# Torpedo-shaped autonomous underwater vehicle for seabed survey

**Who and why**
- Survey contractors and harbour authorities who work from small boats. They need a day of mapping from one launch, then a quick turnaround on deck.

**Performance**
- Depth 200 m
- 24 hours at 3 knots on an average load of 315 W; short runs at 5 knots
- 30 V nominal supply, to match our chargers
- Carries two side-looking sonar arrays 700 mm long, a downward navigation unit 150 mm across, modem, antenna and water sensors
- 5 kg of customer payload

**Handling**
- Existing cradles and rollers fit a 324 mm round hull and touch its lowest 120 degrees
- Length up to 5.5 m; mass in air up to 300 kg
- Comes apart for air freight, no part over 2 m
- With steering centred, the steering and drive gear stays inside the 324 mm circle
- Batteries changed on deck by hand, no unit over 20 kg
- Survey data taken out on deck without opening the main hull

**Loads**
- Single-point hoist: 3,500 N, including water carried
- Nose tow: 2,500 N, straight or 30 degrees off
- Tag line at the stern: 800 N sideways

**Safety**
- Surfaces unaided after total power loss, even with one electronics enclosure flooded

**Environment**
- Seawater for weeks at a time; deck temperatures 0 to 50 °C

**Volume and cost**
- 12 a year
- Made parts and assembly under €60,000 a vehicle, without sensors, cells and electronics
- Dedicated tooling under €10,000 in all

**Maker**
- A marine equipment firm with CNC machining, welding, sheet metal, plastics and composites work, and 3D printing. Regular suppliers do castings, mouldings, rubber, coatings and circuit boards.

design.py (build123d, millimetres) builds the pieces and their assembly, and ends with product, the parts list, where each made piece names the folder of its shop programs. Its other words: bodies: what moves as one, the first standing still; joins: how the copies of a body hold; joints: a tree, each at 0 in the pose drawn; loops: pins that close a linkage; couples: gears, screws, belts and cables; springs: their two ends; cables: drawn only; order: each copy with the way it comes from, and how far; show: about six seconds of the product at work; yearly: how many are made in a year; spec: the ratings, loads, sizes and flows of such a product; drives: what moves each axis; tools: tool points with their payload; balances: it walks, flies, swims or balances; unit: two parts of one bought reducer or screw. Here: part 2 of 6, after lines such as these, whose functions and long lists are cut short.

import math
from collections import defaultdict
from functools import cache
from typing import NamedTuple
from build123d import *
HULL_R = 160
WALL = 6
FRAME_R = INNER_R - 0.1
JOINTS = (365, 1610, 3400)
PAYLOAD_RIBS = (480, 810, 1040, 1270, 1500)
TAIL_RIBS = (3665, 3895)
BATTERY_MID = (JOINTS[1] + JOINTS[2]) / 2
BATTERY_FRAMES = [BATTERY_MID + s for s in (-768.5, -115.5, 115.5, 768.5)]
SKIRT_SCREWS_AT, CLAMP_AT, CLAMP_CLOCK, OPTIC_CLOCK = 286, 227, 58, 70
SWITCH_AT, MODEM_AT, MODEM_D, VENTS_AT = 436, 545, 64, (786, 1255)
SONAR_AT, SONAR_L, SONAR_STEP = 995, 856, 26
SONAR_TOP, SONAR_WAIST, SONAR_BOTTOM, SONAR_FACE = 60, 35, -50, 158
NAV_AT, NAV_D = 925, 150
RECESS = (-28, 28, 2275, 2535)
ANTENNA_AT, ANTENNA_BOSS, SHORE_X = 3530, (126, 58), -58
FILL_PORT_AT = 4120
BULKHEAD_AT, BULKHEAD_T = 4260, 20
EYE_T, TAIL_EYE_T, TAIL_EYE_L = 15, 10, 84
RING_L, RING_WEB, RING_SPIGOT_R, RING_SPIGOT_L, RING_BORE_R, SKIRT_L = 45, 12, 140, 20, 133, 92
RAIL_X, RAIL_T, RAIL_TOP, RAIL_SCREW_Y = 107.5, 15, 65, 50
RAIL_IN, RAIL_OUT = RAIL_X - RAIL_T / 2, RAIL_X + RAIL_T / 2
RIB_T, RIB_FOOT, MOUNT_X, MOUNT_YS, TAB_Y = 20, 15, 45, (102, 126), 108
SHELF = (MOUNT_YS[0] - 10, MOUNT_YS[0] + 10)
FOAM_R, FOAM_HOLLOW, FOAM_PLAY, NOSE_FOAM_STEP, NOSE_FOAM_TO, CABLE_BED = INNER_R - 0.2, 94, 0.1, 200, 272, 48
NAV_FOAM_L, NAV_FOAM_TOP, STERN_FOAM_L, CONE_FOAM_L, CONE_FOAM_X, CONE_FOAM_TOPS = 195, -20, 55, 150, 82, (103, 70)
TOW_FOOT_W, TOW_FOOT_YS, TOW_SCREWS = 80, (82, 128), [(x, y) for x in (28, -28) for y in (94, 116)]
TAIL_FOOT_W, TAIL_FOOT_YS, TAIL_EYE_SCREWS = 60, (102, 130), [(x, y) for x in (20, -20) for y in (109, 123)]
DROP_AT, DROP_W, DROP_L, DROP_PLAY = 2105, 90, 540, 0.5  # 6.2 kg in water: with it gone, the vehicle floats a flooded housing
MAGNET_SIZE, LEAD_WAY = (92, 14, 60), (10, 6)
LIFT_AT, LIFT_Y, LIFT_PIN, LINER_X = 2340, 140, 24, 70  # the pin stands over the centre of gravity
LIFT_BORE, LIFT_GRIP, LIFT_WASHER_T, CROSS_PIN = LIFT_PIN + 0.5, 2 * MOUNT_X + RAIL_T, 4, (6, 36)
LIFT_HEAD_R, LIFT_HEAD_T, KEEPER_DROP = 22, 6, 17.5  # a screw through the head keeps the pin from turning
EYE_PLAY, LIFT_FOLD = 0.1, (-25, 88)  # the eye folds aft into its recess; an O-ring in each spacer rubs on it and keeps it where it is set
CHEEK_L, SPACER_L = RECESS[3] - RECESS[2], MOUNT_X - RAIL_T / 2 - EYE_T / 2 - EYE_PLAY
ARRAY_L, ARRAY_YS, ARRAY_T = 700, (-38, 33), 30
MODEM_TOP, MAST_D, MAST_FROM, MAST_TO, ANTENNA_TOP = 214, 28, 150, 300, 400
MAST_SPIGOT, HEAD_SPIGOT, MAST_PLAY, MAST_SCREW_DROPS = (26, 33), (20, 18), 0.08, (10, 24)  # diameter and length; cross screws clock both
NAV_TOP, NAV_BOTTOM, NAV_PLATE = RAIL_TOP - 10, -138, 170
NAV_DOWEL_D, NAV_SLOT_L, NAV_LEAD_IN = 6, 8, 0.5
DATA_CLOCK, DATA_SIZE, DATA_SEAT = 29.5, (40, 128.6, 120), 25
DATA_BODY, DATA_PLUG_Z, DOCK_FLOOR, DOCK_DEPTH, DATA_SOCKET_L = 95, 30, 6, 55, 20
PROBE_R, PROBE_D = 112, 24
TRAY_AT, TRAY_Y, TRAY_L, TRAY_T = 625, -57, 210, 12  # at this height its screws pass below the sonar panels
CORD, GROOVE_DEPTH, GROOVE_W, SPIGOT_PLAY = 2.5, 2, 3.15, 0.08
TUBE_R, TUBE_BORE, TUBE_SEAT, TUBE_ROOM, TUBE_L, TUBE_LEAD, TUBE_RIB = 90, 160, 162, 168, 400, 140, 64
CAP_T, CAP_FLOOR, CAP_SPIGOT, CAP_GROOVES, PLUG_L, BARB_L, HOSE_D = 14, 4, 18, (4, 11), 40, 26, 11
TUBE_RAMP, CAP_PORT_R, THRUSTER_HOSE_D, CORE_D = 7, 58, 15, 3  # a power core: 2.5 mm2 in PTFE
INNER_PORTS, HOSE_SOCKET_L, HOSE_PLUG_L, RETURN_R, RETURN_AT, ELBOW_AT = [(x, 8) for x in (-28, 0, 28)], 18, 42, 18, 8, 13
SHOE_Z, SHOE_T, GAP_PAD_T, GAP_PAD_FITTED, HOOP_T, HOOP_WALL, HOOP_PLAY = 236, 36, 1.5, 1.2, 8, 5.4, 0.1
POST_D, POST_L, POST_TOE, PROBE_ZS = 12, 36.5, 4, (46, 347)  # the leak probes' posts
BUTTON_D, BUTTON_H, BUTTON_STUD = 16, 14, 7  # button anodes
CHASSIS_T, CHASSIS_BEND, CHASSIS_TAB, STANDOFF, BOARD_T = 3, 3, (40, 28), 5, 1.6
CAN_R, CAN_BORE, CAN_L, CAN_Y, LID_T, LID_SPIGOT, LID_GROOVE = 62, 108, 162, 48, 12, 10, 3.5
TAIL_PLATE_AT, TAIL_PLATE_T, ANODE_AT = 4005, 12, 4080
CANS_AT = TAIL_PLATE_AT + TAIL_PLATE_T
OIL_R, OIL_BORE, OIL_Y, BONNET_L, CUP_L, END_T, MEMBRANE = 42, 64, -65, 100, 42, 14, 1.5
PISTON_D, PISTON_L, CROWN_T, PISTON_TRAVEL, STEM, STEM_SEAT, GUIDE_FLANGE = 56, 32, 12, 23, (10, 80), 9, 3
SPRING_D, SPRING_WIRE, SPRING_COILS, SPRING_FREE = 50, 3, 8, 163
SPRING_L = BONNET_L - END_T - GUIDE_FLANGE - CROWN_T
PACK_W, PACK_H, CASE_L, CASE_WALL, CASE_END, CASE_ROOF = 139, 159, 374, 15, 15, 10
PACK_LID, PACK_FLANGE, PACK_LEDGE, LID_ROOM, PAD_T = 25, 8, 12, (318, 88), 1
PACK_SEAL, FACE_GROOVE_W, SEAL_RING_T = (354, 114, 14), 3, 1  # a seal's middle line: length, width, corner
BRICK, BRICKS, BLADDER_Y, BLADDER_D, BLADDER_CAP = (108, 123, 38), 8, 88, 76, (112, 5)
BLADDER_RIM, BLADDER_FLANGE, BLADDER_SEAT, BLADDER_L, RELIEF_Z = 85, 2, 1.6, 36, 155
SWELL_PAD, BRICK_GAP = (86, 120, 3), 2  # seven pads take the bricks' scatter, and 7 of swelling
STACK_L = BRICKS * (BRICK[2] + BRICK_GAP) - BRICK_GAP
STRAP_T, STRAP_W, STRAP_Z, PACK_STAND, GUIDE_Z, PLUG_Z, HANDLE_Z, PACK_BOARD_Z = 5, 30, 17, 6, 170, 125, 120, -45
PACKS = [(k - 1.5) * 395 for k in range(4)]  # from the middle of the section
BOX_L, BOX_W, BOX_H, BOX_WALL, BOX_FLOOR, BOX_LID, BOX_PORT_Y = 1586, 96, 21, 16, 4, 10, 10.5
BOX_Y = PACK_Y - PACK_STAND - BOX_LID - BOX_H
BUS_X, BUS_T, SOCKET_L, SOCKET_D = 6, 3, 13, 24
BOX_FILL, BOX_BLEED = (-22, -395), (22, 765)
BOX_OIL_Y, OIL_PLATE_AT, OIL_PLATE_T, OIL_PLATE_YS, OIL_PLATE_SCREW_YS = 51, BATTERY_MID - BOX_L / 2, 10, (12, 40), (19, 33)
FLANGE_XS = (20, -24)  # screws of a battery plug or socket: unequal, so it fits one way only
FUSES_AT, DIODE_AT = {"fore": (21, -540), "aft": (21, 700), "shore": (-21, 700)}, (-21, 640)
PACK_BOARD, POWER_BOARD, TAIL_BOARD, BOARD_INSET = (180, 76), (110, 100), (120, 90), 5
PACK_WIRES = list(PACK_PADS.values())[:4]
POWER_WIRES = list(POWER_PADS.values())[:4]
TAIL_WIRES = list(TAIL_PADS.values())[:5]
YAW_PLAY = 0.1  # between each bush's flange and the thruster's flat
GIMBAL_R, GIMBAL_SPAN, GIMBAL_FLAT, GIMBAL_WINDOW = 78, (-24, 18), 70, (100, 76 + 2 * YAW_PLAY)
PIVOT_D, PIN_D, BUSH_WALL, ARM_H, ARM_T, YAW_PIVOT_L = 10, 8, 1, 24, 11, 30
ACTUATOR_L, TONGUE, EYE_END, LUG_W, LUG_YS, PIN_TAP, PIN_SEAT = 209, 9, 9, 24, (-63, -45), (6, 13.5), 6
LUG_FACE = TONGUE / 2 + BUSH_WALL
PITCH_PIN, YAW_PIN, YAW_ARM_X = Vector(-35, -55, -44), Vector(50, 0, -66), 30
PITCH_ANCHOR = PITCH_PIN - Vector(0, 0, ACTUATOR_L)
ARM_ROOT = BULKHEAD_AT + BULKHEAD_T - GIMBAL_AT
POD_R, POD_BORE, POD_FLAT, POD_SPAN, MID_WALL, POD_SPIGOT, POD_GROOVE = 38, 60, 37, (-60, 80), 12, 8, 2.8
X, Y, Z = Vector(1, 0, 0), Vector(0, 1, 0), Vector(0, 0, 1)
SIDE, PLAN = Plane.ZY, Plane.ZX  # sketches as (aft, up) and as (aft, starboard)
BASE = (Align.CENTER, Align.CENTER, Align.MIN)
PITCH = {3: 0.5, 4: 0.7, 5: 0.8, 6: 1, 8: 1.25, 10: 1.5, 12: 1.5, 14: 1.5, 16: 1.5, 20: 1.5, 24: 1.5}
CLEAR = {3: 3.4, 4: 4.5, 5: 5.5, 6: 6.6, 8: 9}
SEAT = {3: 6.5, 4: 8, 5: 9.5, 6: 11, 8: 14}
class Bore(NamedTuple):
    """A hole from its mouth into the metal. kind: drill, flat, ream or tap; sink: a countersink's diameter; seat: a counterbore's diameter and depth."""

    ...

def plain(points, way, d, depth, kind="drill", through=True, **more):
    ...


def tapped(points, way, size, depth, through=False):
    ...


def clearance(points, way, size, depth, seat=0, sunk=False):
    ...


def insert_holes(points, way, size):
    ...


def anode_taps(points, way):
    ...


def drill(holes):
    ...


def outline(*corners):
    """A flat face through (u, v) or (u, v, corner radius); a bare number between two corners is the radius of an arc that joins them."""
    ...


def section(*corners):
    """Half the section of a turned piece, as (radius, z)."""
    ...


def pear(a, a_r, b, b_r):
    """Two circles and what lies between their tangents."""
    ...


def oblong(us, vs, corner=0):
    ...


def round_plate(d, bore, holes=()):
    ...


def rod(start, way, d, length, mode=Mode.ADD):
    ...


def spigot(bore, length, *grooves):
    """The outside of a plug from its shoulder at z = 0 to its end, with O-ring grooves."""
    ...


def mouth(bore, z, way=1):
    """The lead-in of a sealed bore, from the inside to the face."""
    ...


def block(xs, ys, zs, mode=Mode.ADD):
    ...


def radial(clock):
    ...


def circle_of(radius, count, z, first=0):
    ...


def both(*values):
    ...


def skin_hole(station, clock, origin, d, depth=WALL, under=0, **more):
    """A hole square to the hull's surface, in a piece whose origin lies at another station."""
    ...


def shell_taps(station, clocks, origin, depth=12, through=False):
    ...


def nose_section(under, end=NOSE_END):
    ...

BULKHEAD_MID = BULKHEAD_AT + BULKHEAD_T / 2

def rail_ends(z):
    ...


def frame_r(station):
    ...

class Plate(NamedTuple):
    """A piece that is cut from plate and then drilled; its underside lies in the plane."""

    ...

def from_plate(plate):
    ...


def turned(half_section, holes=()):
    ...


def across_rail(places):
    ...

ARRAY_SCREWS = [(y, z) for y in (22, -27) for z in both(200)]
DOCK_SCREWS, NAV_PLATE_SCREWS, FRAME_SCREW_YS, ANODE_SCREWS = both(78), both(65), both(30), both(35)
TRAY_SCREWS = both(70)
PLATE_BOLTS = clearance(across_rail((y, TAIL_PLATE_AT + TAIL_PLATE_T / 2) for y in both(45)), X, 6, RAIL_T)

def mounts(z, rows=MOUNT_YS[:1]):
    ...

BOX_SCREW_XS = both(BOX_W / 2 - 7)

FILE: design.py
def stern_foam_outline():
    """Lies behind the main housing, clear of its anode and of the tail's cables."""
    with BuildSketch() as stern:
        Circle(FOAM_HOLLOW)
        add(oblong((PLATE_WAY[0] - 2, HULL_R), both(HULL_R)), mode=Mode.SUBTRACT)
        with Locations((0, -CAP_PORT_R)):
            Circle(BUTTON_D, mode=Mode.SUBTRACT)
    return stern.sketch


def make_stern_foam():
    return from_plate(Plate(stern_foam_outline(), STERN_FOAM_L))


NAV_FOAM_AT = PAYLOAD_RIBS[1] + RIB_T / 2 + FOAM_PLAY


def nav_foam_outline():
    side = [(RAIL_IN, NAV_FOAM_TOP), (RAIL_IN, -RAIL_TOP), (134, -RAIL_TOP), (134, -HULL_R)]
    with BuildSketch() as bilge:
        Circle(FOAM_R)
        add(outline(*side, *((-u, v) for u, v in side[::-1])), mode=Mode.INTERSECT)
        with Locations(*((x, 7 - RAIL_TOP) for x in both(RAIL_IN + 7))):
            Circle(10.5, mode=Mode.SUBTRACT)
    return bilge.sketch


def nav_well():
    return PLAN * Pos(NAV_AT - NAV_FOAM_AT, 0) * Face(Wire.make_circle(NAV_D / 2 + 2))


def make_nav_foam():
    with BuildPart() as foam:
        extrude(nav_foam_outline(), NAV_FOAM_L)
        extrude(nav_well(), -HULL_R, mode=Mode.SUBTRACT)
    return foam.part


# ---- Tow eye, lifting bridge and tail eye

EYE_ROUND = 3
TOW_FOOT_AT = JOINTS[0] - RING_L - EYE_T
LIFT_EYE_HOLES = plain([X * EYE_T / 2], -X, LIFT_BORE, EYE_T)


def eye_foot(width, ys, thickness, screws, size):
    # TIG welded across an eye's root, so that its screws bear a pull from the side
    return Plate(oblong(both(width / 2), ys, 8), thickness, holes=tapped([(x, y, 0) for x, y in screws], Z, size, thickness, True))


TOW_FOOT, TAIL_FOOT = eye_foot(TOW_FOOT_W, TOW_FOOT_YS, EYE_T, TOW_SCREWS, 8), eye_foot(TAIL_FOOT_W, TAIL_FOOT_YS, TAIL_EYE_T, TAIL_EYE_SCREWS, 6)


def tow_eye_outline():
    (low, high), neck = TOW_FOOT_YS, JOINTS[0] - SKIRT_L - 14
    tang = [(214, 139, 8), (240, low, 15), (TOW_FOOT_AT, low), (TOW_FOOT_AT, high), (neck, high, 7), (neck, 149, 7)]
    with BuildSketch() as eye:
        add(outline((174, 139, 28), *tang, (316, 159, 18), (316, 196, 22), (190, 228, 45)))
        add(outline((190, 152, 15), (245, 159, 60), (303, 170, 7), (303, 186, 9), (200, 212, 32)), mode=Mode.SUBTRACT)
    return eye.sketch


def lift_eye_outline():
    with BuildSketch() as eye:
        add(pear((0, 0), 24, (0, 75), 50))
        add(pear((0, 44), 16, (0, 75), 36), mode=Mode.SUBTRACT)
    return eye.sketch


def rounded_eye(flat, holes=()):
    with BuildPart() as eye:
        extrude(SIDE * flat, EYE_T / 2, both=True)
        fillet([e for face in eye.faces().filter_by(Axis.X) for e in face.edges()], EYE_ROUND)
        if holes:
            drill(holes)
    return eye.part


def make_tow_eye():
    return rounded_eye(tow_eye_outline())


def make_lift_eye():
    return rounded_eye(lift_eye_outline(), LIFT_EYE_HOLES)


def cheek_outline():
    top, pin = MOUNT_YS[1] + 10, LIFT_AT - RECESS[2]
    return outline((0, SHELF[0]), (CHEEK_L, SHELF[0]), (CHEEK_L, top), (pin + 42, top, 15), (pin, LIFT_Y + 30, 22), (pin - 42, top, 15), (0, top))


LINER_SCREW_ZS = (40, CHEEK_L - 40)
LIFT_CHEEK = Plate(
    cheek_outline(),
    RAIL_T,
    SIDE.offset(-RAIL_T / 2),
    [h for z, way in ((0, Z), (CHEEK_L, -Z)) for h in tapped([(0, y, z) for y in MOUNT_YS], way, 8, 20)]
    + plain(across_rail([(LIFT_Y, LIFT_AT - RECESS[2])]), X, LIFT_BORE, RAIL_T)
    + tapped(across_rail([(LIFT_Y - KEEPER_DROP, LIFT_AT - RECESS[2])]), X, 4, RAIL_T, True)
    + tapped([(0, SHELF[0], z) for z in LINER_SCREW_ZS], Y, 5, 12),
)
RUB_SEAT_R, RUB_SEAT_DEPTH = LIFT_PIN / 2 + GROOVE_W, GROOVE_DEPTH - EYE_PLAY
RUB_SEAT = ((LIFT_BORE / 2, RUB_SEAT_DEPTH), (RUB_SEAT_R, RUB_SEAT_DEPTH), (RUB_SEAT_R, 0))
LIFT_SPACER = section(*RUB_SEAT, (21, 0), (22, 1), (22, SPACER_L - 1), (21, SPACER_L), (LIFT_BORE / 2, SPACER_L))
CROSS_PIN_AT = LIFT_GRIP + LIFT_WASHER_T + CROSS_PIN[0] / 2 + 0.3
PIN_END = LIFT_GRIP + 16
LIFT_HEAD = ((0, -LIFT_HEAD_T), (LIFT_HEAD_R - 1, -LIFT_HEAD_T), (LIFT_HEAD_R, 1 - LIFT_HEAD_T), (LIFT_HEAD_R, 0))
LIFT_BOLT = section(*LIFT_HEAD, (LIFT_PIN / 2, 0), (LIFT_PIN / 2, PIN_END - 2), (LIFT_PIN / 2 - 1.5, PIN_END), (0, PIN_END))
LIFT_KEEPER = clearance([(0, -KEEPER_DROP, -LIFT_HEAD_T)], Z, 4, LIFT_HEAD_T)
LIFT_BOLT_HOLES = plain([(0, LIFT_PIN / 2, CROSS_PIN_AT)], -Y, CROSS_PIN[0], LIFT_PIN) + LIFT_KEEPER
LINER_T, LINER_BEND, LINER_TOP = 2, 3, 135
LINER_SCREWS = clearance([(x, SHELF[0] - LINER_T, z) for x in both(MOUNT_X) for z in LINER_SCREW_ZS], Y, 5, LINER_T)


def make_lift_cheek():
    return from_plate(LIFT_CHEEK)


def make_lift_spacer():
    return turned(LIFT_SPACER)


def make_lift_bolt():
    """A plain shank from cheek to cheek: 3500 N bend it with 58 MPa."""
    return turned(LIFT_BOLT, LIFT_BOLT_HOLES)


def make_recess_liner():
    side = [(LINER_X + LINER_T, SHELF[0] - LINER_T, LINER_BEND + LINER_T), (LINER_X + LINER_T, LINER_TOP), (LINER_X, LINER_TOP), (LINER_X, SHELF[0], LINER_BEND)]
    with BuildPart() as liner:
        extrude(Plane.XY.offset(1) * outline(*side, *((-u, *rest) for u, *rest in side[::-1])), CHEEK_L - 2)
        drill(LINER_SCREWS)
    return liner.part


def tail_eye_outline():
    low, high = TAIL_FOOT_YS
    root = [(0, high), (TAIL_EYE_T, high), (TAIL_EYE_T, low), (20, low, 4)]
    with BuildSketch() as eye:
        add(outline(*root, (TAIL_EYE_L, 132, 10), (TAIL_EYE_L, 196, 34), (14, 196, 30), (0, 150)))
        add(outline((12, 146, 6), (TAIL_EYE_L - 10, 140, 8), (TAIL_EYE_L - 10, 186, 24), (22, 186, 20)), mode=Mode.SUBTRACT)
    return eye.sketch


TAIL_EYE = Plate(tail_eye_outline(), TAIL_EYE_T, SIDE.offset(-TAIL_EYE_T / 2))


def make_tail_eye():
    return from_plate(TAIL_EYE)


def make_tow_foot():
    return from_plate(TOW_FOOT)


def make_tail_foot():
    return from_plate(TAIL_FOOT)


# ---- Drop weight. Its heights are measured from the junction box's underside.


def magnet_slot():
    return PLAN * oblong(both(MAGNET_SIZE[2] / 2 + 1), both(DROP_W / 2 + 12))


def lead_groove():
    return PLAN * oblong(both(DROP_L / 2 + 10), both(LEAD_WAY[0] / 2 + 1))


def make_drop_weight():
    with BuildPart() as weight:
        rod((0, -BOX_Y, -DROP_L / 2), Z, 2 * HULL_R - 2 * DROP_PLAY, DROP_L)
        block(both(DROP_W / 2), (-DROP_PLAY, -HULL_R), both(DROP_L), Mode.INTERSECT)
        extrude(magnet_slot(), -MAGNET_SIZE[1], mode=Mode.SUBTRACT)
        extrude(lead_groove(), -LEAD_WAY[1], mode=Mode.SUBTRACT)
    return weight.part


# ---- Payload mounts and antenna

PANEL_T, PANEL_BEVEL = SONAR_FACE - RAIL_OUT, 7
ARRAY_BACK = PANEL_T - ARRAY_T
SONAR_PANEL_HOLES = clearance([(ARRAY_BACK, y, z) for y, z in ARRAY_SCREWS], -X, 6, ARRAY_BACK) + plain([X * ARRAY_BACK], -X, 22, ARRAY_BACK)


def panel_outline():
    end = [(SONAR_L / 2 - SONAR_STEP, SONAR_BOTTOM, 8), (SONAR_L / 2 - SONAR_STEP, SONAR_WAIST, 7.5), (SONAR_L / 2, SONAR_WAIST, 2), (SONAR_L / 2, SONAR_TOP, 2)]
    return outline(*end, *((-u, *rest) for u, *rest in end[::-1]))


def array_outline(play=0):
    return SIDE.offset(-PANEL_T) * oblong((play - ARRAY_L / 2, ARRAY_L / 2 - play), (ARRAY_YS[0] + play, ARRAY_YS[1] - play), 8)


def make_sonar_panel():
    with BuildPart() as panel:
        extrude(SIDE * panel_outline(), -PANEL_T)
        for y, way in ((SONAR_TOP, -1), (SONAR_BOTTOM, 1)):
            bevel = outline((PANEL_T - PANEL_BEVEL - 1, y - way), (PANEL_T + 1, y - way), (PANEL_T + 1, y + way * (PANEL_BEVEL + 1)))
            extrude(bevel, SONAR_L, both=True, mode=Mode.SUBTRACT)
        extrude(array_outline(), ARRAY_T, mode=Mode.SUBTRACT)
        drill(SONAR_PANEL_HOLES)
    return panel.part


def nav_bracket_outline():
    with BuildSketch() as bracket:
        RectangleRounded(NAV_PLATE, 2 * RAIL_OUT - 0.4, 4)
        Circle(30, mode=Mode.SUBTRACT)
    return bracket.sketch


NAV_TAPS, NAV_DOWELS = [(x, z) for x in both(42) for z in both(42)], both(60)
NAV_UNIT_SCREWS = clearance([(x, RAIL_TOP, z) for x, z in NAV_TAPS], -Y, 6, RAIL_TOP - NAV_TOP, sunk=True)
NAV_RAIL_SCREWS = clearance([(x, RAIL_TOP, z) for x in both(RAIL_X) for z in NAV_PLATE_SCREWS], -Y, 5, RAIL_TOP - NAV_TOP, sunk=True)
NAV_DOWEL_HOLE = plain([(0, NAV_TOP, NAV_DOWELS[0])], Y, NAV_DOWEL_D, RAIL_TOP - NAV_TOP, "ream", sink=NAV_DOWEL_D + 2 * NAV_LEAD_IN)
NAV_BRACKET = Plate(nav_bracket_outline(), RAIL_TOP - NAV_TOP, PLAN.offset(NAV_TOP), NAV_UNIT_SCREWS + NAV_RAIL_SCREWS + NAV_DOWEL_HOLE)
DATA_DOCK_HOLES = clearance([(RAIL_IN - 8, 0, z) for z in DOCK_SCREWS], X, 6, 8)
DATA_SOCKET_ZS = [DATA_PLUG_Z + z for z in both(20)]
DOCK_INSERTS = plain([radial(DATA_CLOCK) * (DATA_SEAT - DOCK_FLOOR) + Z * z for z in DATA_SOCKET_ZS], radial(DATA_CLOCK), 4, DOCK_FLOOR)


def nav_slot():
    with BuildSketch(NAV_BRACKET.plane) as slot:
        with Locations((NAV_DOWELS[1], 0)):
            SlotOverall(NAV_SLOT_L, NAV_DOWEL_D)
    return slot.sketch


def make_nav_bracket():
    """One of the unit's dowels stands in an H7 hole; the other sets its heading in a slot, which takes 1 either way in their distance."""
    with BuildPart() as bracket:
        add(from_plate(NAV_BRACKET))
        extrude(nav_slot(), NAV_BRACKET.thickness, dir=Y, mode=Mode.SUBTRACT)
        slot_mouth = bracket.faces().sort_by(Axis.Y)[0].inner_wires().sort_by_distance((0, NAV_TOP, NAV_DOWELS[1]))[0]
        chamfer(slot_mouth.edges(), NAV_LEAD_IN)
    return bracket.part


def make_data_dock():
    wide, long, tilt = DATA_SIZE[0] / 2 + 0.3, DATA_SIZE[2] / 2 + 0.3, Rot(0, 0, -DATA_CLOCK)
    with BuildPart() as dock:
        extrude(SIDE.offset(-RAIL_IN) * oblong((-90, 90), (-16, 16), 8), 8)
        block((23, RAIL_IN - 4), (6, 16), both(long + 5))
        extrude(tilt * oblong((-wide - 5, wide + 5), (DATA_SEAT - DOCK_FLOOR, DATA_SEAT + DOCK_DEPTH), 1), long + 5, both=True)
        extrude(tilt * oblong((-wide, wide), (DATA_SEAT, HULL_R)), long, both=True, mode=Mode.SUBTRACT)
        loft([tilt * centred(2 * (long + w), 2 * (wide + w), 0, DATA_SEAT + DOCK_DEPTH + y) for w, y in ((0, -6), (3.5, 1))], mode=Mode.SUBTRACT)  # lead-in
        rod(radial(DATA_CLOCK) * (DATA_SEAT + 1) + Z * DATA_PLUG_Z, -radial(DATA_CLOCK), 20, 30, Mode.SUBTRACT)
        drill(DATA_DOCK_HOLES + DOCK_INSERTS)
    return dock.part


TRAY_X = RAIL_IN - 0.1
TRAY_INSERTS = [h for side in (1, -1) for h in insert_holes([(side * TRAY_X, TRAY_Y, z) for z in TRAY_SCREWS], X * -side, 5)]


def payload_tray_outline():
    with BuildSketch() as flat:
        add(oblong(both(TRAY_L / 2), both(TRAY_X), 6))
        for z in both(25, 75):  # slots for the payload's screws
            add(oblong((z - CLEAR[5] / 2, z + CLEAR[5] / 2), (-50, 50), 2.7), mode=Mode.SUBTRACT)
    return flat.sketch


PAYLOAD_TRAY = Plate(payload_tray_outline(), TRAY_T, PLAN.offset(TRAY_Y - TRAY_T / 2), TRAY_INSERTS)


def make_payload_tray():
    return from_plate(PAYLOAD_TRAY)


MODEM_Z = MODEM_AT - PAYLOAD_RIBS[0] - RIB_T / 2
PINCH_Z, PINCH_X, PINCH_SLIT = MODEM_Z + MODEM_D / 2 + 17, 15, 5
PINCH_SCREW = clearance([(PINCH_X, MOUNT_YS[0], PINCH_Z)], -X, 5, PINCH_X - PINCH_SLIT / 2)
MODEM_CLAMP_HOLES = tapped(mounts(0), Z, 8, 20) + PINCH_SCREW + tapped([(-PINCH_X, MOUNT_YS[0], PINCH_Z)], X, 5, PINCH_X - PINCH_SLIT / 2, True)


def modem_clamp_outline():
    side = [(0, MOUNT_X + 11), (30, MOUNT_X + 11, 20), (MODEM_Z + 24, 36, 30), (PINCH_Z - 8, PINCH_X, 3), (PINCH_Z + 8, PINCH_X, 2)]
    with BuildSketch() as clamp:
        add(outline(*side, *((u, -v, *r) for u, v, *r in side[::-1])))
        with Locations((MODEM_Z, 0)):
            Circle(MODEM_D / 2, mode=Mode.SUBTRACT)
        add(oblong((MODEM_Z, PINCH_Z + 9), both(PINCH_SLIT / 2)), mode=Mode.SUBTRACT)
    return clamp.sketch


MODEM_CLAMP = Plate(modem_clamp_outline(), SHELF[1] - SHELF[0], PLAN.offset(SHELF[0]), MODEM_CLAMP_HOLES)


def make_modem_clamp():
    return from_plate(MODEM_CLAMP)


PROBE_SET_SCREW = plain([(0, PROBE_R - 22, 0)], Y, 6, 11)
PROBE_INSERTS = [skin_hole(CLAMP_AT, 0, CLAMP_AT, 6, 12, WALL + 0.3, kind="flat", through=False), *PROBE_SET_SCREW]


def make_probe_clamp():
    with BuildPart() as clamp:
        extrude(SIDE * oblong((-18, 18), (PROBE_R - 22, HULL_R), 8), 10, both=True)
        revolve(Pos(0, 0, -CLAMP_AT) * nose_section(HULL_R - FRAME_R), Axis.Z, mode=Mode.INTERSECT)
        rod((-11, PROBE_R, 0), X, PROBE_D + 0.4, 22, Mode.SUBTRACT)
        drill(PROBE_INSERTS)
    return clamp.part


FOOT_END, FOOT_WALL = TAIL_RIBS[0] - RIB_T / 2 - ANTENNA_AT, (ANTENNA_BOSS[1] - MAST_SPIGOT[0]) / 2
MAST_SOCKET, SHORE_MOUNT = plain([Y * MAST_FROM], -Y, MAST_SPIGOT[0], MAST_SPIGOT[1] + 1, "flat", False), tapped([(SHORE_X, SHELF[1], 0)], -Y, 24, 20, True)
MAST_SCREWS = clearance([(ANTENNA_BOSS[1] / 2, MAST_FROM - drop, 0) for drop in MAST_SCREW_DROPS], -X, 4, FOOT_WALL, seat=6)
FOOT_JIG_HOLES = tapped(mounts(FOOT_END), -Z, 8, 23) + plain([Y * (SHELF[1] + 4)], -Y, 14, SHELF[1] + 4 - SHELF[0]) + MAST_SCREWS


def foot_outline():
    return PLAN.offset(SHELF[0]) * outline((-70, SHORE_X - 22, 20), (FOOT_END, SHORE_X - 22), (FOOT_END, MOUNT_X + 11), (-70, MOUNT_X - 9, 20))


def foot_groove():
    return PLAN.offset(SHELF[0]) * oblong((-90, 7), (-7, 7), 6.9)


FOOT_GROOVE = 16


def make_antenna_foot():
    with BuildPart() as foot:
        extrude(foot_outline(), SHELF[1] - SHELF[0])
        with BuildSketch(PLAN.offset(SHELF[1])):
            SlotOverall(*ANTENNA_BOSS)
        extrude(amount=MAST_FROM - SHELF[1])
        extrude(foot_groove(), FOOT_GROOVE, mode=Mode.SUBTRACT)
        drill(MAST_SOCKET + SHORE_MOUNT + FOOT_JIG_HOLES)
    return foot.part


def stud(size, length):
    """A male thread below z = 0, with its relief: from the tip to the shoulder."""
    r, pitch = size / 2, PITCH[size]
    return [(r - 0.8 * pitch, -length), (r, 0.8 * pitch - length), (r, -2 * pitch), (r - 0.8 * pitch, -2 * pitch), (r - 0.8 * pitch, 0)]


MAST_L, MAST_BORE, MAST_FIT_R, HEAD_SEAT_R = MAST_TO - MAST_FROM, 14.5, (MAST_SPIGOT[0] - MAST_PLAY) / 2, HEAD_SPIGOT[0] / 2
HEAD_SEAT = MAST_L - HEAD_SPIGOT[1] - 1
ANTENNA_MAST = section(
    *((MAST_BORE / 2, -MAST_SPIGOT[1]), (MAST_FIT_R - 1, -MAST_SPIGOT[1]), (MAST_FIT_R, 1 - MAST_SPIGOT[1]), (MAST_FIT_R, 0)),
    *((MAST_D / 2, 0), (MAST_D / 2, MAST_L - 1), (MAST_D / 2 - 1, MAST_L)),
    *((HEAD_SEAT_R + 0.5, MAST_L), (HEAD_SEAT_R, MAST_L - 0.5), (HEAD_SEAT_R, HEAD_SEAT), (MAST_BORE / 2, HEAD_SEAT)),
)
HEAD_SCREWS = [h for way in (Y, -Y) for h in clearance([way * MAST_D / 2 + Z * (MAST_L - HEAD_SPIGOT[1] / 2)], -way, 4, MAST_D / 2 - HEAD_SEAT_R, sunk=True)]
ANTENNA_MAST_HOLES = HEAD_SCREWS + tapped([(MAST_FIT_R, 0, -drop) for drop in MAST_SCREW_DROPS], -X, 4, MAST_FIT_R - MAST_BORE / 2, True)


def make_antenna_mast():
    return turned(ANTENNA_MAST, ANTENNA_MAST_HOLES)


# ---- Dry housings, tail controller and compensator

BELT = (TUBE_LEAD + RIB_T / 2 + 0.2, TUBE_LEAD + TAIL_RIBS[1] - TAIL_RIBS[0] - RIB_T / 2 - 0.2)  # lies between the two saddles
SEAT_END, RIB_MID = CAP_SPIGOT + 6, CAP_FLOOR + SHOE_Z
TUBE_FRONT, TUBE_REAR = (  # the inside, from each end to the rib
    [(TUBE_SEAT / 2, SEAT_END), (TUBE_ROOM / 2, SEAT_END + TUBE_RAMP), (TUBE_ROOM / 2, z - TUBE_RIB / 2 - TUBE_RAMP), (TUBE_BORE / 2, z - TUBE_RIB / 2)] for z in (RIB_MID, TUBE_L - RIB_MID)
)
HOUSING_TUBE = section(
    *mouth(TUBE_SEAT, 0),
    *((TUBE_R - 0.5, 0), (TUBE_R, 0.5), (TUBE_R, BELT[0]), (TUBE_R + 3, BELT[0]), (TUBE_R + 3, BELT[1]), (TUBE_R, BELT[1]), (TUBE_R, TUBE_L - 0.5), (TUBE_R - 0.5, TUBE_L)),
    *mouth(TUBE_SEAT, TUBE_L, -1)[::-1],
    *((r, TUBE_L - z) for r, z in TUBE_REAR),
    *TUBE_FRONT[::-1],
)
CAP_SCREW_R = 85.5
HOUSING_TUBE_HOLES = tapped(circle_of(CAP_SCREW_R, 6, 0), Z, 4, 12) + tapped(circle_of(CAP_SCREW_R, 6, TUBE_L), -Z, 4, 12)


def cap_section(radius, thickness, inside):
    return section((0, -thickness), (radius - 0.6, -thickness), (radius, 0.6 - thickness), (radius, 0), *inside, (0, inside[-1][1]))


class Chassis(NamedTuple):
    """A tray that hangs by a bent tab on the inside of a cap; its floor's top lies at the height floor."""

    length: float
    width: float
    floor: float
    board: tuple
    modules: tuple = ()
    shoes: tuple = ()
    probes: tuple = ()

    @property
    def board_at(self):
        return Vector(0, self.floor + STANDOFF, 14 + self.board[0] / 2)

    @property
    def screws(self):
        return clearance([(x, self.floor + CHASSIS_TAB[1] - 9, CHASSIS_T) for x in both(10)], -Z, 5, CHASSIS_T)

    @property
    def posts(self):
        return plain([(v, self.floor - CHASSIS_T, self.board_at.Z + u) for u, v in board_corners(self.board)], Y, 4.2, CHASSIS_T)

    @property
    def module_screws(self):
        return clearance([(x, self.floor - CHASSIS_T, z) for z in self.modules for x in both(MODULE_X)], Y, 4, CHASSIS_T)

    @property
    def shoe_screws(self):
        return clearance([(x, self.floor, z) for z in self.shoes for x in both(SHOE_X)], -Y, 4, CHASSIS_T)

    @property
    def probe_screws(self):
        return clearance([(0, self.floor, z) for z in self.probes], -Y, 4, CHASSIS_T)


def board_corners(size):
    return [(u, v) for u in both(size[0] / 2 - BOARD_INSET) for v in both(size[1] / 2 - BOARD_INSET)]


MODULE_X, COMPUTER_Z, MODULE_Z, MODULE_SPREAD = 30, 185, 292, 25
SHOE_X, SHOE_ROWS = 53, both(6)
DRY_CHASSIS = Chassis(355, 120, -40, POWER_BOARD, (COMPUTER_Z, MODULE_Z - MODULE_SPREAD, MODULE_Z + MODULE_SPREAD), [SHOE_Z + z for z in SHOE_ROWS], PROBE_ZS)
TAIL_CHASSIS = Chassis(134, 92, -20, TAIL_BOARD)
HOUSING_CAP = cap_section(TUBE_R, CAP_T, [*spigot(TUBE_SEAT, CAP_SPIGOT, *CAP_GROOVES), (75, CAP_SPIGOT), (75, CAP_FLOOR)])
CAP_SCREWS = clearance(circle_of(CAP_SCREW_R, 6, -CAP_T), Z, 4, CAP_T)
CAP_PORT_PLACES = [radial(c) * CAP_PORT_R for c in range(-90, 91, 30)] + [Vector(p) for p in INNER_PORTS]
CAP_PORTS = tapped([p - Z * CAP_T for p in CAP_PORT_PLACES], Z, 12, CAP_T + CAP_FLOOR, True)
CAP_ANODE = anode_taps([(0, -CAP_PORT_R, -CAP_T)], Z)
HOUSING_CAP_HOLES = CAP_SCREWS + CAP_PORTS + CAP_ANODE + tapped([(h.at.X, h.at.Y, CAP_FLOOR) for h in DRY_CHASSIS.screws], -Z, 5, 11)
BLANK_CAP = cap_section(TUBE_R, CAP_T, [*spigot(TUBE_SEAT, CAP_SPIGOT, *CAP_GROOVES), (75, CAP_SPIGOT), (75, 0)])
CAP_VENT = tapped([CAP_PORTS[0].at], Z, 12, CAP_T, True)
BLANK_CAP_HOLES = CAP_SCREWS + CAP_VENT + CAP_ANODE


def make_housing_tube():
    return turned(HOUSING_TUBE, HOUSING_TUBE_HOLES)


def make_housing_cap():
    """Carries the chassis and every connector, so the whole is wired on the bench and is drawn out as one."""
    return turned(HOUSING_CAP, HOUSING_CAP_HOLES)


def make_blank_cap():
    return turned(BLANK_CAP, BLANK_CAP_HOLES)


def tray_outline(chassis):
    return oblong((12, chassis.length), (-chassis.width / 2, chassis.width / 2), 4)

def tray(chassis):
    t, low, high = CHASSIS_T, chassis.floor - CHASSIS_T, chassis.floor + CHASSIS_TAB[1]
    with BuildPart() as piece:
        extrude(PLAN.offset(low) * tray_outline(chassis), t)
        tab = outline((0, high), (0, low, CHASSIS_BEND + t), (14, low), (14, low + t), (t, low + t, CHASSIS_BEND), (t, high))
        extrude(SIDE * tab, CHASSIS_TAB[0] / 2, both=True)
        drill(chassis.screws + chassis.posts + chassis.module_screws + chassis.shoe_screws + chassis.probe_screws)
    return piece.part


def make_dry_chassis():
    return tray(DRY_CHASSIS)


TRAY_UNDER, SHOE_R, HOOP_R = DRY_CHASSIS.floor - CHASSIS_T, TUBE_BORE / 2 - GAP_PAD_FITTED, TUBE_BORE / 2 - HOOP_PLAY
HOOP_SCREW_PLACES, LIMBER_Y, GAP_PAD_CLOCK = [(x, -62) for x in both(16)], -72, 48


def shoe_outline():
    with BuildSketch() as shoe:
        Circle(SHOE_R)
        add(oblong(both(DRY_CHASSIS.width / 2), (-TUBE_R, TRAY_UNDER)), mode=Mode.INTERSECT)
    return shoe.sketch


def hoop_outline():
    with BuildSketch() as window:
        Circle(HOOP_R - HOOP_WALL)
        add(oblong(both(TUBE_R), (TRAY_UNDER - 10, TUBE_R)), mode=Mode.INTERSECT)
        fillet(window.vertices(), 8)
    return Face(Wire.make_circle(HOOP_R), [window.face().outer_wire()])


HEAT_SHOE = Plate(
    shoe_outline(),
    SHOE_T,
    Plane.XY.offset(-SHOE_T / 2),
    tapped([(x, TRAY_UNDER, z) for x in both(SHOE_X) for z in SHOE_ROWS], -Y, 4, 9)
    + [h for end in (1, -1) for h in tapped([(x, y, end * SHOE_T / 2) for x, y in HOOP_SCREW_PLACES], Z * -end, 4, 11)]
    + plain([(0, LIMBER_Y, SHOE_T / 2)], -Z, 6, SHOE_T),  # lets a leak run on to the lower probe
)
HOOP_SCREWS = clearance([(x, y, HOOP_T) for x, y in HOOP_SCREW_PLACES], -Z, 4, HOOP_T)
CHASSIS_HOOP = Plate(hoop_outline(), HOOP_T, holes=HOOP_SCREWS + plain([(0, LIMBER_Y, HOOP_T)], -Z, 6, HOOP_T))
PROBE_POST = section((0, 0), (POST_D / 2, 0), (POST_D / 2, POST_L - POST_TOE), (POST_D / 2 - POST_TOE, POST_L), (0, POST_L))
POST_EYE = plain([(-POST_D / 2, 0, POST_L - POST_TOE - 1.5)], X, 2.5, POST_D)
PROBE_POST_HOLES = tapped([(0, 0, 0)], Z, 4, 11) + POST_EYE


def make_heat_shoe():
    return from_plate(HEAT_SHOE)


def make_chassis_hoop():
    """One on each face of the heat shoe. They keep it off the seal bore, ride up onto the tube's rib, and hold the chassis there on all sides, with the gap pad squeezed."""
    return from_plate(CHASSIS_HOOP)


def make_probe_post():
    """Holds a leak probe's bared ends in the tube's bilge, which 0.1 L reach."""
    return turned(PROBE_POST, PROBE_POST_HOLES)


def make_tail_chassis():
    return tray(TAIL_CHASSIS)


def board_screws(size):
    return plain([(u, v, BOARD_T) for u, v in board_corners(size)], -Z, 3.2, BOARD_T)


def board(size, wires):
    with BuildPart() as piece:
        Box(*size, BOARD_T, align=BASE)
        drill(board_screws(size) + plain(wires, Z, 3, BOARD_T))
    return piece.part


def make_power_board():
    return board(POWER_BOARD, POWER_WIRES)


def make_tail_board():
    return board(TAIL_BOARD, TAIL_WIRES)


def make_pack_board():
    return board(PACK_BOARD, PACK_WIRES)


def cup_section(radius, bore, length):
    return section((0, 0), (radius - 0.6, 0), (radius, 0.6), (radius, length - 0.6), (radius - 0.6, length), *mouth(bore, length, -1)[::-1], (bore / 2, END_T), (0, END_T))


CAN_SCREW_R, OIL_SCREW_R, CAN_FEET, OIL_FEET = (CAN_R + CAN_BORE / 2) / 2, (OIL_R + OIL_BORE / 2) / 2, circle_of(40, 3, 0), circle_of(26, 3, 0)
CONTROLLER_CAN = cup_section(CAN_R, CAN_BORE, CAN_L)
CONTROLLER_CAN_HOLES = tapped(circle_of(CAN_SCREW_R, 4, CAN_L, 45), -Z, 4, 12) + tapped(CAN_FEET, Z, 5, 9)
FILL_PORT = plain([(0, CAN_R, FILL_PORT_AT - CANS_AT)], -Y, 8, CAN_R - CAN_BORE / 2, "tap", seat=(SEAT[8], 0.5))  # the tail is evacuated and filled through a valve here, then given 65 mL more
CONTROLLER_LID = cap_section(CAN_R, LID_T, spigot(CAN_BORE, LID_SPIGOT, LID_GROOVE))
LID_SCREWS = clearance(circle_of(CAN_SCREW_R, 4, -LID_T, 45), Z, 4, LID_T)
LID_PORTS = [Bore(radial(c) * 38 - Z * LID_T, Z, size, LID_T + LID_SPIGOT, "tap") for c, size in zip(range(-100, 101, 40), (12, 12, 12, 12, 14, 12))]
POWER_PORT, SIGNAL_PORT, OIL_PORT, YAW_PORT, THRUSTER_PORT, PITCH_PORT = LID_PORTS
CONTROLLER_LID_HOLES = LID_SCREWS + LID_PORTS + tapped([(h.at.X, h.at.Y, LID_SPIGOT) for h in TAIL_CHASSIS.screws], -Z, 5, 11)


def make_controller_can():
    return turned(CONTROLLER_CAN, CONTROLLER_CAN_HOLES + FILL_PORT)


def make_controller_lid():
    return turned(CONTROLLER_LID, CONTROLLER_LID_HOLES)


COMPENSATOR_BONNET, COMPENSATOR_CUP = cup_section(OIL_R, OIL_BORE, BONNET_L), cup_section(OIL_R, OIL_BORE, CUP_L)
STEM_WAY, STEM_FIT, GUIDE_BORE, GUIDE_L = STEM[0] + 2, STEM[0] - 0.1, STEM[0] + 0.2, GUIDE_FLANGE + SPRING_L - PISTON_TRAVEL
SEA_HOLES = [Bore(radial(c) * OIL_R + Z * (END_T + 10), -radial(c), 8, OIL_R - OIL_BORE / 2) for c in (0, 180)]
COMPENSATOR_BONNET_HOLES = tapped(circle_of(OIL_SCREW_R, 6, BONNET_L, 30), -Z, 4, 13) + tapped(OIL_FEET, Z, 5, END_T, True) + SEA_HOLES + plain([(0, 0, 0)], Z, STEM_WAY, END_T)
CUP_SCREWS, CUP_PORT = clearance(circle_of(OIL_SCREW_R, 6, 0, 30), Z, 4, CUP_L), tapped([(0, 0, 0)], Z, 12, END_T, True)
COMPENSATOR_CUP_HOLES = CUP_SCREWS + CUP_PORT
COMPENSATOR_PISTON = section(
    *((0, 0), (PISTON_D / 2, 0, 2), (PISTON_D / 2, PISTON_L, 1), (SPRING_D / 2 + 0.5, PISTON_L), (SPRING_D / 2 + 0.5, CROWN_T)),
    *((STEM_FIT / 2, CROWN_T), (STEM_FIT / 2, CROWN_T - STEM_SEAT), (0, CROWN_T - STEM_SEAT)),
)
GUIDE_R = SPRING_D / 2 - SPRING_WIRE - 0.5
SPRING_GUIDE = section(
    *((GUIDE_BORE / 2, 0), (OIL_BORE / 2 - 0.6, 0), (OIL_BORE / 2 - 0.1, 0.5), (OIL_BORE / 2 - 0.1, GUIDE_FLANGE)),
    *((GUIDE_R, GUIDE_FLANGE), (GUIDE_R, GUIDE_L - 4), (GUIDE_R - 2, GUIDE_L), (GUIDE_BORE / 2, GUIDE_L)),
)


def make_compensator_bonnet():
    return turned(COMPENSATOR_BONNET, COMPENSATOR_BONNET_HOLES)


def make_compensator_cup():
    return turned(COMPENSATOR_CUP, COMPENSATOR_CUP_HOLES)


def make_compensator_piston():
    return turned(COMPENSATOR_PISTON)


def make_spring_guide():
    """Seats and centres the spring, guides the piston's stem, and stops the piston when the cup is full."""
    return turned(SPRING_GUIDE)


def sleeve(bore, d, z0, z1):
    return turned(section((bore / 2, z0), (d / 2, z0), (d / 2, z1), (bore / 2, z1)))


def make_compensator_spring():
    """59 to 99 N over the piston's stroke of 46: 21 to 35 kPa. Free, it is 3.5 diameters long, too short to buckle between its seats."""
    return sleeve(SPRING_D - 2 * SPRING_WIRE, SPRING_D, 0, SPRING_L)


PLATE_WAY = (68, -4)


def tail_plate_outline():
    with BuildSketch() as plate:
        Circle(RING_BORE_R)
        Rectangle(2 * RAIL_IN, 230, mode=Mode.INTERSECT)
        with Locations(*((x, PLATE_WAY[1]) for x in both(PLATE_WAY[0])), (0, CAN_Y)):
            Circle(20, mode=Mode.SUBTRACT)
        with Locations((0, OIL_Y)):
            Circle(STEM_WAY / 2, mode=Mode.SUBTRACT)
    return plate.sketch


CAN_BOLTS = clearance([p + Y * CAN_Y for p in CAN_FEET] + [p + Y * OIL_Y for p in OIL_FEET], Z, 5, TAIL_PLATE_T)
TAIL_PLATE = Plate(
    tail_plate_outline(),
    TAIL_PLATE_T,
    holes=CAN_BOLTS + [h for side in (1, -1) for h in tapped([(side * RAIL_IN, b.at.Y, TAIL_PLATE_T / 2) for b in PLATE_BOLTS], X * -side, 6, 17)],
)


def make_tail_plate():
    return from_plate(TAIL_PLATE)


def oil_plate_outline():
    with BuildSketch() as plate:
        add(oblong(both(RAIL_IN), OIL_PLATE_YS))
        with Locations((0, BOX_OIL_Y)):
            Circle(OIL_R - 5)
            Circle(STEM_WAY / 2, mode=Mode.SUBTRACT)
    return plate.sketch


OIL_BOLTS = clearance([p + (0, BOX_OIL_Y, OIL_PLATE_T) for p in OIL_FEET], -Z, 5, OIL_PLATE_T, sunk=True)
COMPENSATOR_PLATE = Plate(
    oil_plate_outline(),
    OIL_PLATE_T,
    holes=OIL_BOLTS + [h for side in (1, -1) for h in tapped([(side * RAIL_IN, y, OIL_PLATE_T / 2) for y in OIL_PLATE_SCREW_YS], X * -side, 5, 13)],
)


def make_compensator_plate():
    return from_plate(COMPENSATOR_PLATE)


# ---- Battery packs and junction box. A pack stands on its lid.

CELLS_FROM, WALL_X, BRICKS_FROM = PACK_LID + PAD_T, (PACK_W - CASE_WALL) / 2, CASE_END - CASE_L / 2
PACK_SCREW_PLACES = [(x, z) for x in both(PACK_W / 2 - 6) for z in both(35, 105, 175)]
PACK_SCREWS = clearance([(x, PACK_LID - PACK_FLANGE, z) for x, z in PACK_SCREW_PLACES], Y, 4, PACK_FLANGE)
BLADDER_SCREWS = clearance(circle_of(49, 6, BLADDER_CAP[1]), -Z, 4, BLADDER_CAP[1], sunk=True)
BLADDER_AT = Vector(0, BLADDER_Y, CASE_L / 2)
LID_INSERTS = insert_holes([(x, PACK_LID, z) for x, z in PACK_SCREW_PLACES], Y, 4)
HANDLE_INSERTS = insert_holes([(x, PACK_H, z) for x in both(WALL_X) for z in both(HANDLE_Z)], -Y, 5)
BLADDER_INSERTS = insert_holes([BLADDER_AT + (h.at.X, h.at.Y) for h in BLADDER_SCREWS], -Z, 4)
RELIEF_PORT = tapped([(0, PACK_H, RELIEF_Z)], -Y, 12, CASE_ROOF, True)
PACK_CASE_HOLES = LID_INSERTS + HANDLE_INSERTS + BLADDER_INSERTS
PACK_FILL_PORTS = tapped([(x, 0, PLUG_Z - 45) for x in both(28)], Y, 12, PACK_LEDGE, True)
PACK_LID_HOLES = [
    *PACK_SCREWS,
    *PACK_FILL_PORTS,
    *plain([Z * z for z in both(GUIDE_Z)], Y, 10.2, 15, through=False),
    *plain([Z * PLUG_Z], Y, SOCKET_D, PACK_LEDGE, "ream"),
    *tapped([(x, 0, PLUG_Z) for x in FLANGE_XS], Y, 3, 6),
    *tapped([(v, PACK_LEDGE, PACK_BOARD_Z + u) for u, v in board_corners(PACK_BOARD)], -Y, 3, 7.5),
]


def centred(length, width, corner, y=0):
    return PLAN.offset(y) * oblong((-length / 2, length / 2), (-width / 2, width / 2), corner)


def face_groove(seal, y):
    """Takes an O-ring; the cover, screwed down hard, squeezes it by a fifth."""
    outer, inner = (centred(seal[0] + w, seal[1] + w, seal[2] + w / 2, y) for w in both(FACE_GROOVE_W))
    extrude(Face(outer.outer_wire(), [inner.outer_wire()]), GROOVE_DEPTH, dir=-Y, mode=Mode.SUBTRACT)


def case_room():
    wide, narrow, step = PACK_W / 2 - CASE_WALL, BLADDER_D / 2 + 2, BRICKS_FROM + STACK_L
    side = [(BRICKS_FROM, wide, 10.5), (step, wide, 10.5), (step, narrow), (-BRICKS_FROM, narrow, 10.5)]
    return PLAN.offset(PACK_LID) * outline(*side, *((u, -v, *r) for u, v, *r in side[::-1]))


def make_pack_case():
    with BuildPart() as case:
        extrude(centred(CASE_L, PACK_W, 6, PACK_LID), PACK_H - PACK_LID)
        extrude(case_room(), PACK_H - PACK_LID - CASE_ROOF, mode=Mode.SUBTRACT)
        rod(BLADDER_AT, -Z, BLADDER_D, CASE_END + 10, Mode.SUBTRACT)
        rod(BLADDER_AT, -Z, BLADDER_RIM + 2, BLADDER_SEAT, Mode.SUBTRACT)
        drill(PACK_CASE_HOLES + RELIEF_PORT)
    return case.part


LID_CROWN, BOARD_WELL = (CASE_L - 12, PACK_W - 2 * CASE_WALL, 10), 4
PACK_ANODE = anode_taps([(25, BUTTON_D / 2, LID_CROWN[0] / 2)], -Z)


def board_well():
    return Pos(Z * PACK_BOARD_Z) * centred(PACK_BOARD[0] - 4 * BOARD_INSET, PACK_BOARD[1] + 2, 9, PACK_LEDGE)


def make_pack_lid():
    with BuildPart() as lid:
        extrude(centred(*LID_CROWN), PACK_LID)
        extrude(centred(CASE_L, PACK_W, 6, PACK_LID), -PACK_FLANGE)
        extrude(centred(*LID_ROOM, 9, PACK_LEDGE), PACK_LID, mode=Mode.SUBTRACT)
        extrude(board_well(), -BOARD_WELL, mode=Mode.SUBTRACT)
        face_groove(PACK_SEAL, PACK_LID)
        drill(PACK_LID_HOLES + PACK_ANODE)
    return lid.part


def pad_outline():
    with BuildSketch() as frame, Locations((BRICKS_FROM + STACK_L / 2, 0)):
        RectangleRounded(STACK_L - 0.4, BRICK[0], 10.5)
        RectangleRounded(STACK_L - 16, LID_ROOM[1], 6, mode=Mode.SUBTRACT)
    return frame.sketch


CELL_PAD = Plate(pad_outline(), PAD_T, PLAN)
SWELL_SHEET = Plate(oblong(both(SWELL_PAD[0] / 2), both(SWELL_PAD[1] / 2), 4), SWELL_PAD[2], Plane.XY.offset(-SWELL_PAD[2] / 2))
BLADDER_COVER = Plate(round_plate(BLADDER_CAP[0], 20), BLADDER_CAP[1], holes=BLADDER_SCREWS)
STRAP_SCREWS = clearance([(x, STRAP_T, 0) for x in both(RAIL_X)], -Y, 5, STRAP_T, sunk=True)
PACK_STRAP = Plate(oblong((-STRAP_W / 2, STRAP_W / 2), (0.2 - RAIL_OUT, RAIL_OUT - 0.2), 3), STRAP_T, PLAN, STRAP_SCREWS)


def make_cell_pad():
    return from_plate(CELL_PAD)


def make_swell_pad():
    """Soft open-cell polyester urethane, self-adhesive on one face. It soaks full of the oil and so feels no depth; fitted, it is squeezed by a third."""
    return from_plate(SWELL_SHEET)


def make_bladder_cover():
    return from_plate(BLADDER_COVER)


def make_pack_strap():
    return from_plate(PACK_STRAP)


BOX_ROOM = (BOX_L - 2 * BOX_WALL, BOX_W - 2 * BOX_WALL)
BOX_SEAL = (BOX_ROOM[0] + 7, BOX_ROOM[1] + 7, 12.5)
BOX_SCREW_PLACES = [(x, z) for x in BOX_SCREW_XS for z in (0, *both(290, 455, 620))]
BOX_BOLT_PLACES = [(x, s - BATTERY_MID) for x in BOX_SCREW_XS for s in BATTERY_FRAMES]
BOX_SCREWS, BOX_BOLTS = (clearance([(x, BOX_LID, z) for x, z in places], -Y, 5, BOX_LID, sunk=True) for places in (BOX_SCREW_PLACES, BOX_BOLT_PLACES))
BOX_PORTS, BOX_OIL_PORTS, SHORE_PORT = (
    [h for end in ends for h in tapped([(x, BOX_PORT_Y, end * BOX_L / 2)], Z * -end, 12, BOX_WALL + 1, True)] for x, ends in ((0, (-1, 1)), (22, (-1, 1)), (-22, (1,)))
)
MAGNET_SCREWS = clearance([(x, -MAGNET_SIZE[1], 0) for x in both(39)], Y, 5, MAGNET_SIZE[1], sunk=True)
MAGNET_TAPS = tapped([(h.at.X, 0, DROP_AT - BATTERY_MID) for h in MAGNET_SCREWS], Y, 5, 13)
JUNCTION_BOX_HOLES = tapped([(x, BOX_H, z) for x, z in BOX_SCREW_PLACES], -Y, 5, 13) + clearance([(x, BOX_H, z) for x, z in BOX_BOLT_PLACES], -Y, 5, BOX_H)
JUNCTION_BOX_HOLES += BOX_PORTS + BOX_OIL_PORTS + SHORE_PORT + MAGNET_TAPS
SOCKET_HOLES = plain([(0, BOX_LID, z + PLUG_Z) for z in PACKS], -Y, SOCKET_D, BOX_LID, "ream")
BOX_LID_TAPS = tapped([h.at + X * x for h in SOCKET_HOLES for x in FLANGE_XS], -Y, 3, 6) + tapped([(x, 0, z) for x, z in (*FUSES_AT.values(), DIODE_AT)], Y, 3, 6)
GUIDE_HOLES = tapped([(0, BOX_LID, z + g) for z in PACKS for g in both(GUIDE_Z)], -Y, 8, BOX_LID, True)
BOX_FILL_PORT, BOX_BLEED_PORT = (tapped([(x, BOX_LID, z)], -Y, size, BOX_LID, True) for (x, z), size in ((BOX_FILL, 8), (BOX_BLEED, 12)))
JUNCTION_LID_HOLES = BOX_SCREWS + BOX_BOLTS + SOCKET_HOLES + BOX_LID_TAPS + GUIDE_HOLES + BOX_FILL_PORT + BOX_BLEED_PORT
JUNCTION_LID = Plate(oblong((-BOX_L / 2, BOX_L / 2), (-BOX_W / 2, BOX_W / 2), 6), BOX_LID, PLAN, JUNCTION_LID_HOLES)
BUS_SCREWS, BUS_ENDS = clearance([Z * (z + PLUG_Z) for z in PACKS], Y, 4, BUS_T), (PACKS[0] + PLUG_Z - 15, PACKS[-1] + PLUG_Z + 15)
BUS_BAR = Plate(oblong(BUS_ENDS, (-4.5, 4.5), 2), BUS_T, PLAN, BUS_SCREWS)
GUIDE_STUD, GUIDE_COLLAR = BOX_LID + SEAL_RING_T, PACK_STAND - SEAL_RING_T
GUIDE_PIN = section((0, -GUIDE_STUD), *stud(8, GUIDE_STUD), (10, 0), (10, GUIDE_COLLAR), (5, GUIDE_COLLAR), (5, GUIDE_COLLAR + 9), (3, GUIDE_COLLAR + 14), (0, GUIDE_COLLAR + 14))
GUIDE_FLATS = 17


def make_junction_box():
    with BuildPart() as box:
        extrude(centred(BOX_L, BOX_W, 6), BOX_H)
        extrude(centred(*BOX_ROOM, 9, BOX_FLOOR), BOX_H, mode=Mode.SUBTRACT)
        face_groove(BOX_SEAL, BOX_H)
        drill(JUNCTION_BOX_HOLES)
    return box.part


def make_junction_lid():
    return from_plate(JUNCTION_LID)


def make_bus_bar():
    return from_plate(BUS_BAR)


def make_guide_pin():
    with BuildPart() as pin:
        revolve(GUIDE_PIN, Axis.Z)
        for side in (1, -1):
            block(both(11), (side * GUIDE_FLATS / 2, side * 11), (0, PACK_STAND), Mode.SUBTRACT)
    return pin.part


# ---- Tail frame and gimbal

LUG_X = PITCH_PIN.X + LUG_FACE  # the face that the pitch actuator is pinned to
LUG_SCREWS = [(LUG_X + LUG_W / 2 + x, -52) for x in both(6)]
YAW_ARM_SCREWS = [(YAW_ARM_X + x, -47) for x in both(6)]
ARM_SCREW_XS = (RAIL_X - 8, RAIL_X + 8)
TAIL_BULKHEAD = section((0, 0), (frame_r(BULKHEAD_AT), 0), (frame_r(BULKHEAD_AT + BULKHEAD_T), BULKHEAD_T), (0, BULKHEAD_T))
BULKHEAD_SCREWS = clearance(rail_ends(BULKHEAD_T), -Z, 8, BULKHEAD_T, seat=8.5)
ARM_BOLTS = clearance([X * x for x in both(*ARM_SCREW_XS)], Z, 6, BULKHEAD_T, seat=7)
ANCHOR_BOLTS = clearance(LUG_SCREWS, Z, 5, BULKHEAD_T, seat=6)
TAIL_EYE_BOLTS = clearance(TAIL_EYE_SCREWS, Z, 6, BULKHEAD_T, seat=7)
BULKHEAD_FACE_HOLES = BULKHEAD_SCREWS + ARM_BOLTS + ANCHOR_BOLTS + TAIL_EYE_BOLTS
BULKHEAD_RIM_HOLES = shell_taps(BULKHEAD_MID, both(45, 135), BULKHEAD_AT, 13)


def bulkhead_window():
    return outline((-85, -38, 15), (2, -38, 8), (2, -105, 15), (50, -105, 20), (85, -55, 20), (85, 55, 20), (50, 100, 20), (-50, 100, 20), (-85, 55, 20))


def make_tail_bulkhead():
    with BuildPart() as bulkhead:
        revolve(TAIL_BULKHEAD, Axis.Z)
        extrude(bulkhead_window(), BULKHEAD_T, mode=Mode.SUBTRACT)
        drill(BULKHEAD_FACE_HOLES + BULKHEAD_RIM_HOLES)
    return bulkhead.part


ARM_IN = GIMBAL_FLAT + BUSH_WALL
TAIL_ARM_HOLES = plain([X * (ARM_IN + ARM_T)], -X, PIVOT_D + 2 * BUSH_WALL, ARM_T, "ream") + tapped([(x, 0, ARM_ROOT) for x in ARM_SCREW_XS], Z, 6, 19)


def tail_arm_outline():
    inner = [(13, ARM_IN, 3), (-18, ARM_IN, 30), (-180, RAIL_IN - 2, 60), (ARM_ROOT, RAIL_IN - 8)]
    outer = [(ARM_ROOT, RAIL_OUT + 8), (-180, RAIL_OUT - 2, 60), (-22, ARM_IN + ARM_T, 30), (13, ARM_IN + ARM_T, 3)]
    return PLAN * outline(*inner, *outer)


def make_tail_arm():
    with BuildPart() as arm:
        extrude(tail_arm_outline(), ARM_H / 2, both=True)
        drill(TAIL_ARM_HOLES)
    return arm.part


RIM_RS = [math.sqrt(GIMBAL_R**2 - z**2) for z in GIMBAL_SPAN]
GIMBAL_RING = section((30, GIMBAL_SPAN[0]), (RIM_RS[0], GIMBAL_SPAN[0]), -GIMBAL_R, (RIM_RS[1], GIMBAL_SPAN[1]), (30, GIMBAL_SPAN[1]))
GIMBAL_BOLTS = clearance([(x, y, GIMBAL_SPAN[1]) for x, y in LUG_SCREWS + YAW_ARM_SCREWS], -Z, 5, GIMBAL_SPAN[1] - GIMBAL_SPAN[0], seat=12)
PITCH_PIVOTS = [h for side in (1, -1) for h in tapped([X * side * GIMBAL_FLAT], X * -side, 8, GIMBAL_FLAT - GIMBAL_WINDOW[0] / 2, True)]
YAW_BUSH_SEATS = [
    Bore(Y * side * GIMBAL_R, Y * -side, PIVOT_D + 2 * BUSH_WALL, GIMBAL_R - GIMBAL_WINDOW[1] / 2, "ream", seat=(17, GIMBAL_R - POD_FLAT - YAW_PIVOT_L + YAW_PLAY)) for side in (1, -1)
]
GIMBAL_ANODE = anode_taps([(0, 58, GIMBAL_SPAN[0])], Z)
GIMBAL_RING_HOLES = GIMBAL_BOLTS + PITCH_PIVOTS + YAW_BUSH_SEATS + GIMBAL_ANODE


def make_gimbal_ring():
    with BuildPart() as ring:
        revolve(GIMBAL_RING, Axis.Z)
        with BuildSketch():
            SlotOverall(*GIMBAL_WINDOW)
        extrude(amount=GIMBAL_R, both=True, mode=Mode.SUBTRACT)
        block(both(GIMBAL_FLAT), both(GIMBAL_R + 1), both(GIMBAL_R), Mode.INTERSECT)
        drill(GIMBAL_RING_HOLES)
    return ring.part


def pin_hole(point, way, through=False):
    """An actuator pin's shoulder stands in an H7 seat, which bears its bending; the thread only keeps it there."""
    return plain([point], way, PIN_TAP[0], PIN_SEAT + PIN_TAP[1], "tap", through, seat=(PIN_D, PIN_SEAT))


def lug_holes(root, pin):
    """A lug of the pitch actuator, about its pin; its root lies at that Z."""
    return pin_hole((0, 0, 0), X) + tapped([(x - LUG_X, y - pin.Y, root - pin.Z) for x, y in LUG_SCREWS], Z * (1 if pin.Z > root else -1), 5, 12)


def lug(root, pin):
    end, (low, high) = math.copysign(8, pin.Z - root), (y - pin.Y for y in LUG_YS)
    with BuildPart() as piece:
        extrude(SIDE * outline((root - pin.Z, low), (end, low, 7), (end, high, 7), (root - pin.Z, high)), -LUG_W)
        drill(lug_holes(root, pin))
    return piece.part


PITCH_LUG_HOLES, ANCHOR_LUG_HOLES = lug_holes(GIMBAL_SPAN[0], PITCH_PIN), lug_holes(ARM_ROOT, PITCH_ANCHOR)


def make_pitch_lug():
    return lug(GIMBAL_SPAN[0], PITCH_PIN)
